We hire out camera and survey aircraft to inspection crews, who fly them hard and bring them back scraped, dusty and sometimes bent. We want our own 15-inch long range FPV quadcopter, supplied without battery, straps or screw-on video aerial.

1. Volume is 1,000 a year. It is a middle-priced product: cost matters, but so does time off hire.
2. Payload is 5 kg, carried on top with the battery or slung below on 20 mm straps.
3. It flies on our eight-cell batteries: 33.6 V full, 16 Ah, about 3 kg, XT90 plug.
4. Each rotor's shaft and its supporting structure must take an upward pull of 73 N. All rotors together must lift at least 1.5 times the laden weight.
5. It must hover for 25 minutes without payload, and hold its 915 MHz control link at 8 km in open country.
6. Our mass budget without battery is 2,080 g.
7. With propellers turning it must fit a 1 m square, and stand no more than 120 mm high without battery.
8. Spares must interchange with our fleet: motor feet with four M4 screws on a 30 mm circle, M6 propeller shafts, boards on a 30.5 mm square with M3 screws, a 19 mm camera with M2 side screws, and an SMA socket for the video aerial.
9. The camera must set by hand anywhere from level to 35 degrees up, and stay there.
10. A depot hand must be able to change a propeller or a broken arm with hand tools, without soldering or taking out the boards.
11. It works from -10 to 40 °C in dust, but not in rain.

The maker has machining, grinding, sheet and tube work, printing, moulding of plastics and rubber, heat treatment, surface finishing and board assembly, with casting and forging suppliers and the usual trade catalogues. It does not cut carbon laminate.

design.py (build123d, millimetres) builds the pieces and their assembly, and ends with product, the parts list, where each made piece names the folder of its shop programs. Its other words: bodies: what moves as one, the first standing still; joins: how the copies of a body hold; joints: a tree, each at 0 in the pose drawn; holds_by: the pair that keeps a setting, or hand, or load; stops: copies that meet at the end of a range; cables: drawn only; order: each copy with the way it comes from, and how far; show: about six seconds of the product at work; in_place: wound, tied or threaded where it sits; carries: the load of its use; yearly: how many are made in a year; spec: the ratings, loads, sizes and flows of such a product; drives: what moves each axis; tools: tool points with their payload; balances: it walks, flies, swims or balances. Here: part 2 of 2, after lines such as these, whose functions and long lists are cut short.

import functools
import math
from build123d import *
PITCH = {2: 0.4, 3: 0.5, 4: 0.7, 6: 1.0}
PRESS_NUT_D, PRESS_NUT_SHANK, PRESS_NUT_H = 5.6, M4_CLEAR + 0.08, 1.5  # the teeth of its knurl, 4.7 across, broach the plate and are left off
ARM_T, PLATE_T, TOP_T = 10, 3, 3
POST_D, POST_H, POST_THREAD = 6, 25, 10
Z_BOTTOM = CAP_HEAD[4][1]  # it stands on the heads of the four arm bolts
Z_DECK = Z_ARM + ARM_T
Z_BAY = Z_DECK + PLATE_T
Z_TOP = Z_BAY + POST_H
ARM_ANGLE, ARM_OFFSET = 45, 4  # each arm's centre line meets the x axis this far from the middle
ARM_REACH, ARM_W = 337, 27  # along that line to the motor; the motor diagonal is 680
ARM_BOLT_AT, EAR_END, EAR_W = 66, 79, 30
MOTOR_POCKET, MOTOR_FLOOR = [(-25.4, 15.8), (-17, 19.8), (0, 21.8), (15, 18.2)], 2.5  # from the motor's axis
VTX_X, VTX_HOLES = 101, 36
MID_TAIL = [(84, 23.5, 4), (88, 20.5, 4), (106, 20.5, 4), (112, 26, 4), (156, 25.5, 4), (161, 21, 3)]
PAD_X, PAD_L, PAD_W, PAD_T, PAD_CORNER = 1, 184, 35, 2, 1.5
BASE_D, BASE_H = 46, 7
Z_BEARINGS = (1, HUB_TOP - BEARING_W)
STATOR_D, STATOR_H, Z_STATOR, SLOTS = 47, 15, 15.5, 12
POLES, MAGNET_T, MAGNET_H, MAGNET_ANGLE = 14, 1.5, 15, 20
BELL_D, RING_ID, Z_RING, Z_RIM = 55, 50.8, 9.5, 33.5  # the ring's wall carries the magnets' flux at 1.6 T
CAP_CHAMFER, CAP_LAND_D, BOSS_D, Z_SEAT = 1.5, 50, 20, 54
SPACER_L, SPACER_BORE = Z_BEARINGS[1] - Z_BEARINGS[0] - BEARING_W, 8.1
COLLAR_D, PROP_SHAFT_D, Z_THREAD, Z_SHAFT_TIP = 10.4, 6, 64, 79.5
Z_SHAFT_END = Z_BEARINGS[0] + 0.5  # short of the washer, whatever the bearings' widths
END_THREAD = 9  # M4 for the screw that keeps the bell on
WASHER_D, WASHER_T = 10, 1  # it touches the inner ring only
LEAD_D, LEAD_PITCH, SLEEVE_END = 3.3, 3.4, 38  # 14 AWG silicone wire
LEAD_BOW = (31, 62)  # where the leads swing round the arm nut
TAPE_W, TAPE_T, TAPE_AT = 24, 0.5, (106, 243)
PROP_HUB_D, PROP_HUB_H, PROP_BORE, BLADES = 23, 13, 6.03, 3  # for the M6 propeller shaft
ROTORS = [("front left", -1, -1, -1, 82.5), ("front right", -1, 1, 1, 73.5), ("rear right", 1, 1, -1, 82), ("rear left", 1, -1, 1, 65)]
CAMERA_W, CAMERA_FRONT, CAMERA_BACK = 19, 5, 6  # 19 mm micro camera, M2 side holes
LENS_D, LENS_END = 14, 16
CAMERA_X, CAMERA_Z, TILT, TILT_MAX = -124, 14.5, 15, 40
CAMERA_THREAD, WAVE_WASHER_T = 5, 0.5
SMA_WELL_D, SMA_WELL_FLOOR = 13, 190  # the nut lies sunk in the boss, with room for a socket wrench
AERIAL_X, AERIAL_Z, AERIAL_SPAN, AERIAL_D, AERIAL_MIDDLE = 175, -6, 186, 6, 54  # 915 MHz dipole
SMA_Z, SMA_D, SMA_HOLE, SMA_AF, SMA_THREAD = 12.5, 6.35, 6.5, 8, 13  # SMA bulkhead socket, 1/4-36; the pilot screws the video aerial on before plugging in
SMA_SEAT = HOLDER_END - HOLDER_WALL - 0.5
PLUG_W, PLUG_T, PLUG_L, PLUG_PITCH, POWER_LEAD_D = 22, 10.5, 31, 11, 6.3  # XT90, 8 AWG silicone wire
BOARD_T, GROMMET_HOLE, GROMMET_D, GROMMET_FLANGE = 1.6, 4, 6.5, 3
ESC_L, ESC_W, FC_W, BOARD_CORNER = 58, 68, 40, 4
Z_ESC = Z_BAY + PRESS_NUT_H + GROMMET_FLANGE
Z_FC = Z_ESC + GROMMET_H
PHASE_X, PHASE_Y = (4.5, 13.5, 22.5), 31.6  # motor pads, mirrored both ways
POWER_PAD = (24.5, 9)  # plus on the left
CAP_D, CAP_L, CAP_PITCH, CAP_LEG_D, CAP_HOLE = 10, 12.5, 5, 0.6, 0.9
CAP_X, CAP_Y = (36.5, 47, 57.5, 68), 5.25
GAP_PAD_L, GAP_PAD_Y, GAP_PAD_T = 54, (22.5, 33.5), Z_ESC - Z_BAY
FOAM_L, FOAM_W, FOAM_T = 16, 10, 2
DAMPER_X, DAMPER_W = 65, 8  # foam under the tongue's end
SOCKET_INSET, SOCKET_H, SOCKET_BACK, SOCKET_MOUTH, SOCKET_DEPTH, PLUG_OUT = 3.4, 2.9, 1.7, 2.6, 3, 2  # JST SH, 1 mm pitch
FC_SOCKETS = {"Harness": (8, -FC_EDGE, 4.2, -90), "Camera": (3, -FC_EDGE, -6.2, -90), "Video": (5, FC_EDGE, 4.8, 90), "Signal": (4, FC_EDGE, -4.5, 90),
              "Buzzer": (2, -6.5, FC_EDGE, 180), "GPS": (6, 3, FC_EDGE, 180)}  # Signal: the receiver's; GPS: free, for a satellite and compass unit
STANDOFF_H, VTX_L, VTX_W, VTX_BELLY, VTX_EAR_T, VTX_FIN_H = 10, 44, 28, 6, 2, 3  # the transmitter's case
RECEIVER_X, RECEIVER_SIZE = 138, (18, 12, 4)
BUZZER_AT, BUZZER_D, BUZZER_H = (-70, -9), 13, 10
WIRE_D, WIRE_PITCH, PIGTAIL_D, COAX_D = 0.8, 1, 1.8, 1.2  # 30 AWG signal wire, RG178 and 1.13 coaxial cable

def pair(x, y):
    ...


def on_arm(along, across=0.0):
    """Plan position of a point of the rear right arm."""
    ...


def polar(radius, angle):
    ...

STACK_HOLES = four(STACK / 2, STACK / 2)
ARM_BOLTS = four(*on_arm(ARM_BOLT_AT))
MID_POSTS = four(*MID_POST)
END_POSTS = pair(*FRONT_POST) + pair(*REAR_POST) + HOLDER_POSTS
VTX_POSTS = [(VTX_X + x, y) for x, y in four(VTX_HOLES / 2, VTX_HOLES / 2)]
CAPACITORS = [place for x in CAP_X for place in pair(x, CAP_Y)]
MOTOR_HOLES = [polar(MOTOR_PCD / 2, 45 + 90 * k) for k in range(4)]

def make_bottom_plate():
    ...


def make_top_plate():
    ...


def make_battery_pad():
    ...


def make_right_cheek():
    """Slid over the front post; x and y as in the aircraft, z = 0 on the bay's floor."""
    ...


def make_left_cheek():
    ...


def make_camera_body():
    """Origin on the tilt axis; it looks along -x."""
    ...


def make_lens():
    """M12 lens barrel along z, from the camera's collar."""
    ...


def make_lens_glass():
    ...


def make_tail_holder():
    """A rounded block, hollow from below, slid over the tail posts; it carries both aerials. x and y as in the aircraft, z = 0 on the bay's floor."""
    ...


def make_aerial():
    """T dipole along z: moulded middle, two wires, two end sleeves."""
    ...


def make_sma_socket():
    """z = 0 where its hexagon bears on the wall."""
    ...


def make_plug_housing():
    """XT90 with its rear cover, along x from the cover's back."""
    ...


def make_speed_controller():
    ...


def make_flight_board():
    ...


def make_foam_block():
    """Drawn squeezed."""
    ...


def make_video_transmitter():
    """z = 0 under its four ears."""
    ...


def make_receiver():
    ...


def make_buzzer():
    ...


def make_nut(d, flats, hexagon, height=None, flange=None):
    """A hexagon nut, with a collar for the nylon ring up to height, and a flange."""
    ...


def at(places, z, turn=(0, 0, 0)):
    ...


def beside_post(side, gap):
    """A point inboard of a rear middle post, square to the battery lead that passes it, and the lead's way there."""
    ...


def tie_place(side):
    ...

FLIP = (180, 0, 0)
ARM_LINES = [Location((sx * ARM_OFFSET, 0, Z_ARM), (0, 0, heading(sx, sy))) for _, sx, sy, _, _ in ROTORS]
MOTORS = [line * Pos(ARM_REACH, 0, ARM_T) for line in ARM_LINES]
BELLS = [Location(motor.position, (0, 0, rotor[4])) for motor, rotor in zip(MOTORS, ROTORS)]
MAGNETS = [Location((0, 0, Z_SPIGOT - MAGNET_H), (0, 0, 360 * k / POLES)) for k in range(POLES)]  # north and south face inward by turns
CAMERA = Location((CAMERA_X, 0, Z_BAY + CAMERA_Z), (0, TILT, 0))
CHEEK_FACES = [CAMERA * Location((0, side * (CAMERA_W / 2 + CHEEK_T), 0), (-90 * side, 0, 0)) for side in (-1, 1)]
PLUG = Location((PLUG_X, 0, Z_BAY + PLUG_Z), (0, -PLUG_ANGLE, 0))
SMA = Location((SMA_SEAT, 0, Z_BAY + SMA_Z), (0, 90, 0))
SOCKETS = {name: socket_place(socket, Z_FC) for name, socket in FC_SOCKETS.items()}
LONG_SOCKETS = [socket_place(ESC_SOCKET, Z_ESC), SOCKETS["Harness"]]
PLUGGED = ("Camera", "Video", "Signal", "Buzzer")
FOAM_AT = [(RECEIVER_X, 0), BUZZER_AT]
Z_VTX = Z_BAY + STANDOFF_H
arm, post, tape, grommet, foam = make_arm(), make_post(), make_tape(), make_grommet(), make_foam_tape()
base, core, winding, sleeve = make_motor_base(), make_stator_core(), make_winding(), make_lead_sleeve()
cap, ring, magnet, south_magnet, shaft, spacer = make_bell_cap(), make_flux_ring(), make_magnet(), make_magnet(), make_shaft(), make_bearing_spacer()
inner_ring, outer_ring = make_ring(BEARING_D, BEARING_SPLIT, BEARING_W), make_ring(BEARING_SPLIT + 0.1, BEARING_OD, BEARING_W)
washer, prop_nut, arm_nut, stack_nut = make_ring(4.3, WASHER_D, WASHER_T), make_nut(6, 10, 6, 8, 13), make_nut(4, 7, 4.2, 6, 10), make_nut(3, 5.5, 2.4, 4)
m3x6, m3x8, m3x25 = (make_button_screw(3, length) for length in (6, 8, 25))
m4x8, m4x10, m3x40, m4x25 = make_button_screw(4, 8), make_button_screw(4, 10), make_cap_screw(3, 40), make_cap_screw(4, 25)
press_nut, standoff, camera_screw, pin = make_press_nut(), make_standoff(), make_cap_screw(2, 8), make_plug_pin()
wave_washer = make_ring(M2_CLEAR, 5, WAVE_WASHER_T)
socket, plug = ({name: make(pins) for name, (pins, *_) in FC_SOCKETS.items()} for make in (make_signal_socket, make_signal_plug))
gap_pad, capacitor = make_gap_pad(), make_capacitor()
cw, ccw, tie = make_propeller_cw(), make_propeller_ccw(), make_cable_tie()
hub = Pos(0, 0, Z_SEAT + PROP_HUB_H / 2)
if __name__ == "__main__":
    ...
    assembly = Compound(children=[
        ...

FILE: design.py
        Location((0, 0, Z_BOTTOM)) * make_bottom_plate(),  # Bottom plate-1
        Location((0, 0, Z_TOP)) * make_top_plate(),  # Top plate-1
        Location((PAD_X, 0, Z_TOP + TOP_T)) * make_battery_pad(),  # Battery pad-1
        *[place * arm for place in ARM_LINES],  # Arm
        *[place * m4x25 for place in at(ARM_BOLTS, Z_BOTTOM, FLIP)],  # Arm bolt
        *[place * arm_nut for place in at(ARM_BOLTS, Z_BAY)],  # Arm nut
        *[place * post for place in at(MID_POSTS + END_POSTS, Z_BAY)],  # Post
        *[place * m3x25 for place in at(MID_POSTS, Z_BOTTOM, FLIP)],  # Root screw
        *[place * m3x8 for place in at(END_POSTS + VTX_POSTS, Z_DECK, FLIP) + at(MID_POSTS + END_POSTS, Z_TOP + TOP_T)],  # Plate screw
        *[line * Pos(along, 0, 0) * tape for line in ARM_LINES for along in TAPE_AT],  # Tape
        *[motor * base for motor in MOTORS],  # Motor base
        *[motor * place * m4x10 for motor in MOTORS for place in at(MOTOR_HOLES, -MOTOR_FLOOR, FLIP)],  # Motor screw
        *[motor * Pos(0, 0, Z_STATOR) * core for motor in MOTORS],  # Stator core
        *[motor * Pos(0, 0, Z_STATOR) * winding for motor in MOTORS],  # Winding
        *[motor * sleeve for motor in MOTORS],  # Lead sleeve
        *[motor * Pos(0, 0, z) * outer_ring for motor in MOTORS for z in Z_BEARINGS],  # Bearing outer ring
        *[bell * Pos(0, 0, z) * inner_ring for bell in BELLS for z in Z_BEARINGS],  # Bearing inner ring
        *[bell * shaft for bell in BELLS],  # Shaft
        *[bell * cap for bell in BELLS],  # Bell cap
        *[bell * Pos(0, 0, Z_RING) * ring for bell in BELLS],  # Flux ring
        *[bell * place * magnet for bell in BELLS for place in MAGNETS[::2]],  # Magnet
        *[bell * place * south_magnet for bell in BELLS for place in MAGNETS[1::2]],  # South magnet
        *[bell * Pos(0, 0, Z_BEARINGS[1] - SPACER_L / 2) * spacer for bell in BELLS],  # Bearing spacer
        *[bell * Pos(0, 0, Z_BEARINGS[0] - WASHER_T) * washer for bell in BELLS],  # End washer
        *[bell * Location((0, 0, Z_BEARINGS[0] - WASHER_T), FLIP) * m4x8 for bell in BELLS],  # End screw
        *[bell * hub * cw for bell, rotor in zip(BELLS, ROTORS) if rotor[3] < 0],  # Propeller CW
        *[bell * hub * ccw for bell, rotor in zip(BELLS, ROTORS) if rotor[3] > 0],  # Propeller CCW
        *[bell * Pos(0, 0, Z_SEAT + PROP_HUB_H) * prop_nut for bell in BELLS],  # Propeller nut
        *[place * press_nut for place in at(STACK_HOLES, Z_BAY)],  # Press nut
        *[place * m3x40 for place in at(STACK_HOLES, Z_BOTTOM, FLIP)],  # Stack screw
        *[place * grommet for z in (Z_ESC, Z_FC) for place in at(STACK_HOLES, z - GROMMET_FLANGE)],  # Grommet
        *[place * stack_nut for place in at(STACK_HOLES, Z_FC + BOARD_T + GROMMET_FLANGE)],  # Stack nut
        Location((0, 0, Z_ESC)) * make_speed_controller(),  # Speed controller-1
        Location((0, 0, Z_FC)) * make_flight_board(),  # Flight board-1
        *[place * gap_pad for place in at(pair(0, sum(GAP_PAD_Y) / 2), Z_BAY)],  # Gap pad
        *[place * socket["Harness"] for place in LONG_SOCKETS],  # Harness socket
        *[place * plug["Harness"] for place in LONG_SOCKETS],  # Harness plug
        SOCKETS["Camera"] * socket["Camera"],  # Camera socket-1
        SOCKETS["Camera"] * plug["Camera"],  # Camera plug-1
        SOCKETS["Video"] * socket["Video"],  # Video socket-1
        SOCKETS["Video"] * plug["Video"],  # Video plug-1
        SOCKETS["Signal"] * socket["Signal"],  # Signal socket-1
        SOCKETS["Signal"] * plug["Signal"],  # Signal plug-1
        SOCKETS["Buzzer"] * socket["Buzzer"],  # Buzzer socket-1
        SOCKETS["Buzzer"] * plug["Buzzer"],  # Buzzer plug-1
        SOCKETS["GPS"] * socket["GPS"],  # GPS socket-1
        *[place * foam for place in at(FOAM_AT, Z_BAY)],  # Foam tape
        Location((DAMPER_X, 0, Z_BAY)) * make_foam_block(),  # Foam block-1
        *[place * capacitor for place in at(CAPACITORS, Z_ESC + BOARD_T)],  # Capacitor
        Location((RECEIVER_X, 0, Z_BAY + FOAM_T)) * make_receiver(),  # Receiver-1
        Location((*BUZZER_AT, Z_BAY + FOAM_T)) * make_buzzer(),  # Buzzer-1
        *[place * standoff for place in at(VTX_POSTS, Z_BAY)],  # Standoff
        Location((VTX_X, 0, Z_VTX)) * make_video_transmitter(),  # Video transmitter-1
        *[place * m3x6 for place in at(VTX_POSTS, Z_VTX + VTX_EAR_T)],  # Transmitter screw
        Location((0, 0, Z_BAY)) * make_left_cheek(),  # Left cheek-1
        Location((0, 0, Z_BAY)) * make_right_cheek(),  # Right cheek-1
        CAMERA * make_camera_body(),  # Camera-1
        CAMERA * Location((-CAMERA_FRONT - 2, 0, 0), (0, -90, 0)) * make_lens(),  # Lens-1
        CAMERA * Location((1 - LENS_END, 0, 0), (0, -90, 0)) * make_lens_glass(),  # Lens glass-1
        *[place * wave_washer for place in CHEEK_FACES],  # Wave washer
        *[place * Pos(0, 0, WAVE_WASHER_T) * camera_screw for place in CHEEK_FACES],  # Camera screw
        Location((0, 0, Z_BAY)) * make_tail_holder(),  # Tail holder-1
        Location((AERIAL_X, 0, Z_BAY + AERIAL_Z), (90, 0, 0)) * make_aerial(),  # Aerial-1
        SMA * make_sma_socket(),  # Aerial socket-1
        SMA * Pos(0, 0, SMA_WELL_FLOOR - SMA_SEAT) * make_nut(SMA_D, SMA_AF, 2),  # Aerial socket nut-1
        PLUG * make_plug_housing(),  # Power plug-1
        *[PLUG * Location((0, side * PLUG_PITCH / 2, 0), (0, 90, 0)) * pin for side in (-1, 1)],  # Power pin
        *[tie_place(side) * tie for side in (1, -1)],  # Cable tie
    ])


# ================================================================ product
def copies(name, first, last=None):
    return [f"{name}-{k}" for k in range(first, (last or first) + 1)]


def of_motor(name, motor, each=1):
    return copies(name, motor * each + 1, motor * each + each)


def magnets(motor):
    return of_motor("Magnet", motor, POLES // 2) + of_motor("South magnet", motor, POLES // 2)


def propeller(motor):
    return f"Propeller {'CCW' if ROTORS[motor][3] > 0 else 'CW'}-{motor // 2 + 1}"


def thread(male, d, z0, z1, x=0, y=0, pitch=None):
    return {"male": male, "d": d, "pitch": pitch or PITCH[d], "from": [x, y, z0], "to": [x, y, z1]}


def put(names, way, travel=60):
    return {"put": names, "from": [round(v, 4) for v in way], "travel": travel}


def point(place, x=0, y=0, z=0):
    return [round(v, 2) for v in (place * Pos(x, y, z)).position]


def way(place, x=0, y=0, z=0):
    return [round(v, 4) for v in (place * Pos(x, y, z)).position - place.position]


def cable(d, finish, *stations):
    """stations: (point, direction) on the frame, or (point, direction, body)."""
    return {"d": d, "finish": finish, "through": [[s[2] if len(s) > 2 else "frame", [round(v, 2) for v in s[0]], [round(v, 3) for v in Vector(*s[1]).normalized()]] for s in stations]}


def motor_lead(motor, k):
    """From the motor along the arm, under both tapes and round the arm nut to its pad; k = 0 lies nearest the middle."""
    _, sx, sy, _, _ = ROTORS[motor]
    across, on_top, z_pad = (1 - k) * LEAD_PITCH, Z_DECK + LEAD_D / 2 + 0.1, Z_ESC + BOARD_T + LEAD_D / 2
    inward = (*polar(1, ARM_ANGLE + 180), 0)
    runs = [ARM_REACH - SLEEVE_END] + [along + side * TAPE_W / 2 for along in reversed(TAPE_AT) for side in (1, -1)]
    stations = [((*on_arm(along, across), on_top), inward) for along in runs]
    stations += [((*on_arm(EAR_END + 1 - 1.3 * k, across + 5.5), Z_BAY + LEAD_D / 2 + 0.6), (-1, -0.25, 0.25)),
                 ((LEAD_BOW[0] + 1.2 * k, LEAD_BOW[1] - 3.4 * k, z_pad - 2), (-1, -0.5, 0.08)),
                 ((PHASE_X[k], ESC_W / 2 + 2, z_pad), (0, -1, 0)), ((PHASE_X[k], PHASE_Y, z_pad), (0, -1, 0))]
    return cable(LEAD_D, "black rubber", *[[(sx * x, sy * y, z) for x, y, z in station] for station in stations])


def power_lead(side, finish):
    z_pad = Z_ESC + BOARD_T + POWER_LEAD_D / 2
    tied, along = beside_post(side, (POST_D + POWER_LEAD_D) / 2)
    return cable(POWER_LEAD_D, finish, ((POWER_PAD[0], side * POWER_PAD[1], z_pad), (1, side * 0.62, 0.05)), (tied, along),
                 ((78, side * 17.5, Z_BAY + 18), (1, -side * 0.1, 0.05)), ((116, side * 14, Z_BAY + 18.5), (1, -side * 0.2, 0)), ((143, side * 6.2, Z_BAY + 21), (1, -side * 0.12, 0.25)),
                 (point(PLUG, 0, side * PLUG_PITCH / 2), way(PLUG, 1)))


def plug_end(place, sign=1):
    """Where a lead leaves a signal plug (sign 1) or enters it (-1)."""
    return point(place, 0, -SOCKET_MOUTH - PLUG_OUT, SOCKET_H / 2), way(place, 0, -sign)


def ribbon(colours, *stations):
    """Signal wires side by side; a fourth entry of a station is the way across, where that isn't to its left."""
    def beside(station, step):
        place, (dx, dy, _), *rest = station
        across = Vector(*rest[1]) if len(rest) > 1 else Vector(-dy, dx, 0).normalized()
        return tuple(Vector(*place) + across * step * WIRE_PITCH), station[1], *rest[:1]

    return [cable(WIRE_D, f"{colour} rubber", *[beside(station, k - (len(colours) - 1) / 2) for station in stations]) for k, colour in enumerate(colours)]


def signal_leads():
    red, black, yellow, white = "#c8302c", "black", "#c9b23c", "#c8c8c8"
    camera, video, receiver, buzzer = (plug_end(SOCKETS[name]) for name in PLUGGED)
    lower, upper = plug_end(LONG_SOCKETS[0]), plug_end(LONG_SOCKETS[1], -1)
    z_sockets, z_over = upper[0][2], Z_ESC + BOARD_T + CAP_L + 1
    over = lambda y: [((x, y, z_over), (1, 0, 0)) for x in (CAP_X[0] - CAP_D / 2, CAP_X[-1] + CAP_D / 2)]
    loop = [lower, ((lower[0][0] - 4.5, 1, (lower[0][2] + z_sockets) / 2), (0, 0.2, 1)), ((lower[0][0], 2.2, z_sockets), (1, 0.25, 0)), upper]
    z_receiver, z_belly = Z_BAY + FOAM_T + RECEIVER_SIZE[2] / 2, Z_VTX - VTX_BELLY / 3
    return [*ribbon([red] + [black] * 7, *[(*station, "frame", (0, -1, 0)) for station in loop]),
            *ribbon([red, black, yellow], camera, ((-42, -13, z_sockets), (-1, -0.4, 0)), ((-60, -17, z_sockets), (-1, 0, 0)), ((-96, -2, z_sockets + 3), (-1, 0.25, 0)),
                    (point(CAMERA, CAMERA_BACK, 0, 4), way(CAMERA, -1), "camera")),
            *ribbon([red, black, yellow, white, black], video, *over(4), ((VTX_X - VTX_L / 2, 4, z_belly), (1, 0, 0))),
            *ribbon([red, black, white, black], receiver, *over(-4), ((VTX_X + VTX_L / 2, -4, z_over), (1, 0, 0)),
                    ((RECEIVER_X - 5, -3, z_receiver + RECEIVER_SIZE[2] / 2), (0.3, 0, -1))),
            *ribbon([red, black], buzzer, ((-12, 26, z_sockets), (-1, 0, 0)), ((-24, 22.5, z_sockets), (-1, -0.4, 0)), ((-46, 6, z_sockets - 6), (-0.7, -1, -0.4)),
                    ((BUZZER_AT[0] + FOAM_L / 2 + 1, BUZZER_AT[1], Z_BAY + FOAM_T + 1), (-1, 0, 0))),
            cable(PIGTAIL_D, "#8a6a48 plastic", ((VTX_X + VTX_L / 2, 5, z_belly), (1, 0, 0)), (point(SMA, 0, 0, -8), (1, 0, 0))),
            cable(COAX_D, "black plastic", ((RECEIVER_X + RECEIVER_SIZE[0] / 2, -3, z_receiver), (1, 0, 0)), ((MID_TAIL[-1][0] + 2, -2, z_receiver - 1), (1, 0, -0.25)),
                  ((AERIAL_X - polar(AERIAL_D / 2, 45)[0], 0, Z_BAY + AERIAL_Z + polar(AERIAL_D / 2, 45)[1]), (1, 0, -1)))]


ROTOR_BODIES = {f"{rotor[0]} rotor": [copy for name in ("Shaft", "Bell cap", "Flux ring", "Bearing spacer", "End washer", "End screw", "Propeller nut") for copy in of_motor(name, m)]
                + magnets(m) + of_motor("Bearing inner ring", m, 2) + [propeller(m)] for m, rotor in enumerate(ROTORS)}
CAMERA_PARTS = ["Camera-1", "Lens-1", "Lens glass-1"]
ESC_PARTS = ["Harness socket-1"] + copies("Capacitor", 1, len(CAPACITORS))
FC_PARTS = ["Harness socket-2"] + [f"{name} socket-1" for name in (*PLUGGED, "GPS")]
SIGNAL_PLUGS = dict(zip(copies("Harness plug", 1, 2), LONG_SOCKETS)) | {f"{name} plug-1": SOCKETS[name] for name in PLUGGED}
ABOVE, BELOW = (0, 0, 1), (0, 0, -1)
LOCKED = [*zip(copies("Root screw", 1, 4) + copies("Plate screw", 1, 20), copies("Post", 1, 10) + copies("Standoff", 1, 4) + copies("Post", 1, 10)),
          *zip(copies("Transmitter screw", 1, 4), copies("Standoff", 1, 4)), *zip(copies("Stack screw", 1, 4), copies("Press nut", 1, 4)), ("Aerial socket nut-1", "Aerial socket-1")]


def motor_joins(m):
    base, shaft, cap, ring = (of_motor(name, m)[0] for name in ("Motor base", "Shaft", "Bell cap", "Flux ring"))
    return ([[of_motor("Stator core", m)[0], base, "press"], [shaft, cap, "press"], [cap, ring, "glue"]]
            + [[of_motor("End screw", m)[0], shaft, "glue"]] + [[copy, base, "glue"] for copy in of_motor("Motor screw", m, 4)]  # removable thread lock
            + [[copy, base, "glue"] for copy in of_motor("Bearing outer ring", m, 2)]
            + [[copy, ring, "glue"] for copy in magnets(m)]
            + [[copy, f"Arm-{m + 1}", "glue"] for copy in of_motor("Tape", m, 2)])


def motor_steps(m):
    """The cured bell is balanced in two planes to 0.7 g mm, with epoxy putty on the ring's ledge and inside the cap.
    The stator is pressed on before the bearings go in, and their compound cures with the end screw tight."""
    outer, inner = of_motor("Bearing outer ring", m, 2), of_motor("Bearing inner ring", m, 2)
    bell = [{"put": of_motor("Bell cap", m)}, put(of_motor("Shaft", m), BELOW), put(of_motor("Flux ring", m), BELOW, 30),
            *[put(of_motor(name, m, POLES // 2), BELOW, 40) for name in ("Magnet", "South magnet")]]
    motor = [{"put": of_motor("Motor base", m)}, put(of_motor("Stator core", m) + of_motor("Winding", m) + of_motor("Lead sleeve", m), ABOVE, 50),
             put([outer[0], inner[0]], BELOW, 20), put(of_motor("Bearing spacer", m), ABOVE, 40), put([outer[1], inner[1]], ABOVE, 20), put([f"@bell {m + 1}"], ABOVE),
             put(of_motor("End washer", m), BELOW, 20), put(of_motor("End screw", m), BELOW, 20)]
    return [{"group": f"bell {m + 1}", "steps": bell}, {"group": f"motor {m + 1}", "steps": motor}, put([f"@motor {m + 1}"], ABOVE, 30), put(of_motor("Motor screw", m, 4), BELOW, 30)]


FRAME = {"material": "aluminium 7075-T6", "finish": "black anodised"}
CHEEK = {"material": "PA6-GF30", "finish": "#1e1e20 plastic"}
HOLDER = {"material": "TPU", "finish": "#1e1e20 plastic"}  # 95 Shore A: it gives in a crash, and saves the aerials
STATOR = "wound stator 4715 for a brushless outrunner motor, 12 slots, bore sized to H7, 420 KV, 33.6 V, 75 A peak"
MAGNET = "arc magnet N45SH, R25.4 x 1.5 x 15, 20 degrees, nickel plated, radially magnetised"
BEARING = "deep groove ball bearing 688-2Z (688ZZ), 8 x 16 x 5, shielded on both sides, greased for life"
CAMERA_UNIT = "FPV micro camera 19 x 19, 1200 TVL, 5 V 0.6 W"
XT90 = "XT90 battery plug, male, with cover, 90 A, 180 A peak"
SMA_UNIT = "SMA bulkhead socket, 13 mm thread, with nut and RG178 pigtail"

product = {
    "name": "15-inch long range FPV quadcopter",
    "yearly": 1000,
    "pieces": {
        "Middle plate": {"folder": "middle_plate", **FRAME},
        "Bottom plate": {"folder": "bottom_plate", **FRAME},
        "Top plate": {"folder": "top_plate", **FRAME},
        "Arm": {"folder": "arm", **FRAME},
        "Battery pad": {"folder": "battery_pad", "material": "rubber", "finish": "black rubber"},
        "Post": {"folder": "post", "material": "aluminium 6061-T6", "finish": "black anodised",
                 "threads": [thread(False, 3, 0, POST_THREAD), thread(False, 3, POST_H, POST_H - POST_THREAD)]},
        "Motor base": {"folder": "motor_base", "material": "aluminium 7075-T6", "finish": "black anodised", "threads": [thread(False, 4, 0, BASE_H, x, y) for x, y in MOTOR_HOLES]},
        "Bell cap": {"folder": "bell_cap", "material": "aluminium 7075-T6", "finish": "black anodised"},
        "Flux ring": {"folder": "flux_ring", "material": "mild steel S235", "finish": "#1d1d1f paint"},
        "Shaft": {"folder": "shaft", "material": "stainless steel 420", "finish": "stainless steel",
                  "threads": [thread(True, 6, Z_SHAFT_TIP, Z_THREAD), thread(False, 4, Z_SHAFT_END, Z_SHAFT_END + END_THREAD)]},
        "Bearing spacer": {"folder": "bearing_spacer", "material": "aluminium 7075-T6", "finish": "aluminium"},
        "Propeller CW": {"folder": "propeller_cw", "material": "PA6-GF30", "finish": "#38393b plastic"},
        "Propeller CCW": {"folder": "propeller_ccw", "material": "PA6-GF30", "finish": "#38393b plastic"},
        "Left cheek": {"folder": "left_cheek", **CHEEK},
        "Right cheek": {"folder": "right_cheek", **CHEEK},
        "Tail holder": {"folder": "tail_holder", **HOLDER},
        "Speed controller": {"folder": "speed_controller", "material": "FR4", "finish": "#16161c plastic"},
        "Flight board": {"folder": "flight_board", "material": "FR4", "finish": "#16161c plastic"},
        "Stator core": {"bought": STATOR, "material": "electrical steel M270-35A", "finish": "#3f5a4a paint", "grams": 84},
        "Winding": {"bought": STATOR, "material": "copper", "finish": "#6a2a16 paint", "grams": 39},
        "Lead sleeve": {"bought": STATOR, "material": "silicone", "finish": "black rubber", "grams": 3},
        "Magnet": {"bought": f"{MAGNET}, north pole inward, marked red", "material": "NdFeB", "finish": "nickel", "grams": 1.45},
        "South magnet": {"bought": f"{MAGNET}, south pole inward", "material": "NdFeB", "finish": "nickel", "grams": 1.45},
        "Bearing outer ring": {"bought": BEARING, "material": "bearing steel 100Cr6", "finish": "steel", "grams": 2.7},
        "Bearing inner ring": {"bought": BEARING, "material": "bearing steel 100Cr6", "finish": "steel", "grams": 1.3},
        "End washer": {"bought": "flat washer 4.3 x 10 x 1, hardened steel", "material": "steel", "finish": "zinc steel", "grams": 0.5},
        "End screw": {"bought": "ISO7380 M4x8"},
        "Motor screw": {"bought": "ISO7380 M4x10", "finish": "blackened steel"},
        "Propeller nut": {"bought": "flanged nylon-insert lock nut M6, flange 13, black", "material": "steel, class 8", "finish": "blackened steel", "grams": 3.4, "threads": [thread(False, 6, 0, 8)]},
        "Arm bolt": {"bought": "ISO4762 M4x25", "finish": "zinc steel"},
        "Arm nut": {"bought": "flanged nylon-insert lock nut M4, flange 10, zinc plated", "material": "steel, class 8", "finish": "zinc steel", "grams": 1.5, "threads": [thread(False, 4, 0, 6)]},
        "Root screw": {"bought": "ISO7380 M3x25"},
        "Plate screw": {"bought": "ISO7380 M3x8", "finish": "zinc steel"},
        "Stack screw": {"bought": "socket cap stack screw M3 x 40, fully threaded, class 12.9", "material": "steel", "finish": "blackened steel", "grams": 2.3, "threads": [thread(True, 3, 0, -40)]},
        "Transmitter screw": {"bought": "ISO7380 M3x6", "finish": "blackened steel"},
        "Camera screw": {"bought": "ISO4762 M2x8", "finish": "blackened steel"},
        "Wave washer": {"bought": "light wave spring washer 2.2 x 5, 0.9 high free, 20 N at 0.5", "material": "spring steel", "finish": "blackened steel", "grams": 0.02},
        "Press nut": {"bought": "broaching press nut M3, hardened, knurled shank, for a 4.2 hole", "material": "steel", "finish": "zinc steel", "grams": 0.3,
                      "threads": [thread(False, 3, PRESS_NUT_H, -PRESS_NUT_H)]},
        "Stack nut": {"bought": "ISO10511 M3"},
        "Standoff": {"bought": "hexagon standoff M3 x 10, female-female, 5.5 across flats, nickel plated brass", "material": "brass", "finish": "nickel", "grams": 1.76,
                     "threads": [thread(False, 3, 0, STANDOFF_H / 2), thread(False, 3, STANDOFF_H, STANDOFF_H / 2)]},
        "Grommet": {"bought": "silicone damping grommet M3 for a 4 mm hole", "material": "silicone", "finish": "#3a3050 rubber", "grams": 0.2},
        "Tape": {"bought": "cloth harness tape, 24 mm", "material": "fabric", "finish": "#262628 fabric", "grams": 0.5},
        "Cable tie": {"bought": "black nylon zip tie, 2.5 wide, 80 N, tail cut off", "material": "PA6", "finish": "black plastic", "grams": 0.2},
        "Foam tape": {"bought": "double-sided foam tape pad 16 x 10 x 2", "material": "foam", "finish": "black foam", "grams": 0.1},
        "Foam block": {"bought": "self-adhesive foam block 16 x 8 x 6", "material": "foam", "finish": "black foam", "grams": 0.1},
        "Gap pad": {"bought": "soft insulating thermal gap pad 54 x 11 x 5, 6 W/mK", "material": "silicone", "finish": "#303034 rubber", "grams": 8.8},
        "Capacitor": {"bought": "conductive polymer capacitor 220uF 50V, 10 x 12.5, 15 milliohms, 4.5 A of ripple", "material": "aluminium", "finish": "#17281e plastic", "grams": 1.5},
        **{f"{name} socket": {"bought": f"JST SH socket SM{pins:02}B-SRSS-TB, {pins} pins", "material": "PA6", "finish": "#e6e0cf plastic", "grams": 0.2} for name, (pins, *_) in FC_SOCKETS.items()},
        **{f"{name} plug": {"bought": f"JST SH plug SHR-{pins:02}V-S, {pins} pins", "material": "PA6", "finish": "white plastic", "grams": 0.1} for name, (pins, *_) in FC_SOCKETS.items() if name != "GPS"},
        "Video transmitter": {"bought": "5.8 GHz video transmitter with heat sink, 10 V 6 W", "material": "aluminium", "finish": "black anodised", "grams": 24},
        "Receiver": {"bought": "915 MHz control receiver in its sleeve, 5 V 0.5 W", "material": "FR4", "finish": "black plastic", "grams": 1.5},
        "Buzzer": {"bought": "buzzer module 5 V 0.2 W", "material": "ABS", "finish": "black plastic", "grams": 2.5},
        "Aerial": {"bought": "915 MHz T dipole aerial with coaxial lead", "material": "PVC", "finish": "black plastic", "grams": 4},
        "Aerial socket": {"bought": SMA_UNIT, "material": "brass", "finish": "blackened steel", "grams": 4, "threads": [thread(True, SMA_D, SMA_THREAD, 0, pitch=0.706)]},
        "Aerial socket nut": {"bought": "SMA panel nut 1/4-36", "material": "brass", "finish": "blackened steel", "grams": 0.4, "threads": [thread(False, SMA_D, 0, 2, pitch=0.706)]},
        "Camera": {"bought": CAMERA_UNIT, "material": "ABS", "finish": "#c8203c plastic", "grams": 3.5,
                   "threads": [{"male": False, "d": 2, "pitch": PITCH[2], "from": [0, side * CAMERA_W / 2, 0], "to": [0, side * (CAMERA_W / 2 - CAMERA_THREAD), 0]} for side in (-1, 1)]},
        "Lens": {"bought": CAMERA_UNIT, "material": "aluminium", "finish": "black plastic", "grams": 2},
        "Lens glass": {"bought": CAMERA_UNIT, "material": "glass", "finish": "clear", "grams": 0.4},
        "Power plug": {"bought": XT90, "material": "PA6", "finish": "#f5cf4a plastic", "grams": 4},
        "Power pin": {"bought": XT90, "material": "brass", "finish": "brass", "grams": 2.5},
    },
    "bodies": {"frame": ["Middle plate-1"], **ROTOR_BODIES, "camera": CAMERA_PARTS + copies("Camera screw", 1, 2)},
    "joins": [join for m in range(4) for join in motor_joins(m)]
    + [[copy, "Middle plate-1", "press"] for copy in copies("Press nut", 1, 4)]
    + [[copy, "Middle plate-1", "glue"] for copy in copies("Foam tape", 1, 2) + ["Foam block-1"]]
    + [[unit, foam, "glue"] for unit, foam in zip(("Receiver-1", "Buzzer-1"), copies("Foam tape", 1, 2))]
    + [[copy, "Middle plate-1", "glue"] for copy in copies("Gap pad", 1, 2)]  # the pad's own tack
    + [[copy, "Speed controller-1", "solder"] for copy in ESC_PARTS] + [[copy, "Flight board-1", "solder"] for copy in FC_PARTS]
    + [[plug, plug.replace("plug", "socket"), "press"] for plug in SIGNAL_PLUGS]  # friction latches, pulled by hand
    + [[screw, nut, "glue"] for screw, nut in LOCKED]  # removable thread lock
    + [["Cable tie-1", "Post-3", "tie"], ["Cable tie-2", "Post-4", "tie"], ["Aerial-1", "Tail holder-1", "snap"], ["Battery pad-1", "Top plate-1", "glue"]],
    "joints": [{"name": name, "type": "hinge", "on": "frame", "moves": f"{name} rotor", "at": point(motor), "axis": [0, 0, sense]} for (name, _, _, sense, _), motor in zip(ROTORS, MOTORS)]
    + [{"name": "camera tilt", "type": "hinge", "on": "frame", "moves": "camera", "at": point(CAMERA), "axis": [0, 1, 0], "range": [-TILT, TILT_MAX - TILT], "holds_by": ["Camera-1", "Left cheek-1"]}],
    "stops": [{"joint": "camera tilt", "at": angle, "between": ["Camera-1", "Left cheek-1"]} for angle in (-TILT, TILT_MAX - TILT)],
    "drives": [{"joint": rotor[0], "by": [f"Stator core-{m + 1}", magnets(m)[0]], "rated": 1.0, "peak": 1.7, "speed": 48000, "brake": False} for m, rotor in enumerate(ROTORS)],
    "tools": [{"on": "Battery pad-1", "at": [0, 0, Z_TOP + TOP_T + PAD_T], "payload_kg": 5}],
    "balances": True,
    # Rails
    #   Battery, 8 lithium cells, 33.6 V full: XT90 and two 8 AWG leads to the speed controller; 50 to 63 A in a laden hover.
    #     The flight board reads the sum of the four channels' shunts and holds bursts to the plug's 180 A, where the rotors lift 2.0 to 2.4 times the laden weight.
    #     It also watches the voltage and sounds the buzzer. The motors' supply has no fuse, which would drop the aircraft; the battery is the pilot's
    #     Eight polymer capacitors, rated 36 A together, and a ceramic one across each half bridge take the laden hover's 26 to 33 A of ripple
    #   12 V 0.1 A and 3.3 V 0.1 A: two step-down converters on the speed controller, for its gate drivers and processors
    #   10 V 0.8 A, 5 V 0.8 A and 3.3 V 0.2 A: two step-down converters and a regulator on the flight board, fed through a 2 A fuse and the harness
    # Users
    #   Motors 1 to 4: channels 1 to 4 of the speed controller (three half bridges of 60 V, 1.4 milliohms), three 14 AWG leads each;
    #     the same leads give the rotor's angle by back-EMF, and brake it. Each channel's processor reads its own shunt in every pulse and
    #     holds its motor to 75 A, which is 57 N at 65% blade efficiency, or 8,000 rpm and 73 N at about 70% duty with better blades; it cuts back when its own temperature sensor passes 110 C
    #     The board loses 17 to 28 W in the laden hover and 47 W with all motors at their rated 45 A; thermal pads and frame shed that at about 1 K/W
    #   Throttle signals, battery current and telemetry: eight-way harness between the boards
    #   Gyro, accelerometer and barometer: on the flight board, 3.3 V; a free six-way socket gives a satellite and compass unit 5 V, a serial port and I2C
    #   Camera: 5 V 0.12 A, three-way lead to the video overlay; transmitter: 10 V 0.6 A, five-way lead, RG178 pigtail to the SMA socket
    #   Receiver: 5 V 0.1 A, four-way serial lead, coaxial lead to the dipole; buzzer: 5 V 0.04 A, two wires to a transistor
    #   Stop: the radio's arming switch turns all bridges off; pulling the plug cuts everything.
    #     On a lost link it levels out and descends under power, or flies home if a satellite unit is plugged in
    "cables": [motor_lead(m, k) for m in range(4) for k in range(3)] + [power_lead(-1, "#d8302c rubber"), power_lead(1, "black rubber")] + signal_leads(),

    "order": [
        {"put": ["Middle plate-1"]}, put(copies("Press nut", 1, 4), ABOVE, 10),
        *[put([copy], BELOW, 20) for copy in copies("Arm", 1, 4) + ["Bottom plate-1"]],
        put(copies("Arm bolt", 1, 4), BELOW, 30), put(copies("Arm nut", 1, 4), ABOVE, 20), put(copies("Stack screw", 1, 4), BELOW, 50),
        put(copies("Post", 1, 10) + copies("Standoff", 1, 4), ABOVE, 30), put(copies("Root screw", 1, 4) + copies("Plate screw", 1, 10), BELOW, 30),
        *[step for m in range(4) for step in motor_steps(m)],
        put(copies("Foam tape", 1, 2) + ["Foam block-1"] + copies("Gap pad", 1, 2), ABOVE, 30),
        {"group": "power stage", "steps": [{"put": ["Speed controller-1"]}, put(ESC_PARTS, ABOVE, 20), put(copies("Grommet", 1, 4), ABOVE, 20)]},
        put(["@power stage"], ABOVE, 40),
        {"group": "flight controller", "steps": [{"put": ["Flight board-1"]}, put(FC_PARTS, ABOVE, 20), put(copies("Grommet", 5, 8), ABOVE, 20)]},
        put(["@flight controller"], ABOVE, 40), put(copies("Stack nut", 1, 4), ABOVE, 20),
        *[put([plug], way(place, 0, -1), 6) for plug, place in SIGNAL_PLUGS.items()],
        put(["Video transmitter-1", "Receiver-1", "Buzzer-1"], ABOVE, 40), put(copies("Transmitter screw", 1, 4), ABOVE, 20),
        put(["Left cheek-1", "Right cheek-1"], ABOVE, 30), put(CAMERA_PARTS, way(CAMERA, -1), 40),
        *[put([f"{name}-{k}"], (0, side, 0), 20) for k, side in ((1, -1), (2, 1)) for name in ("Wave washer", "Camera screw")],
        {"group": "tail", "steps": [{"put": ["Tail holder-1"]}, put(["Aerial socket-1"], (-1, 0, 0), 50), put(["Aerial socket nut-1"], (1, 0, 0), 20), put(["Aerial-1"], BELOW, 20)]},
        put(["@tail"], ABOVE, 40),
        put(["Power plug-1"] + copies("Power pin", 1, 2), way(PLUG, 1), 30),
        {"put": copies("Cable tie", 1, 2), "in_place": "tied"}, {"put": copies("Tape", 1, 8), "in_place": "wound"},
        put(["Top plate-1"], ABOVE, 40), put(copies("Plate screw", 11, 20), ABOVE, 20), put(["Battery pad-1"], ABOVE, 20),
        # Each propeller is first balanced on its reamed bore to 0.7 g mm, by sanding the backs of the heavy blades
        put([propeller(m) for m in range(4)], ABOVE, 40), put(copies("Propeller nut", 1, 4), ABOVE, 20),
    ],
    "show": [{"move": {"camera tilt": TILT_MAX - TILT}, "seconds": 1},
             {"move": {rotor[0]: 360 for rotor in ROTORS}, "seconds": 1.5},
             {"move": {rotor[0]: 2520 for rotor in ROTORS}, "seconds": 3, "steady": True},
             {"move": {"camera tilt": 0}, "seconds": 0.7}],
    "carries": [{"on": ["Battery pad-1"], "newtons": 80}],  # a 3 kg battery and 5 kg of payload, whose own straps pass under the top plate at its waists
    "spec": {"grams": 2080, "volts": 33.6, "mates": [["Shaft-1", "M6"], ["Motor base-1", "PCD 30"], ["Flight board-1", "holes 30.5"]],
             "loads": [{"on": f"Shaft-{m + 1}", "newtons": 73, "way": [0, 0, 1], "at": point(motor, 0, 0, Z_THREAD)} for m, motor in enumerate(MOTORS)]},
}
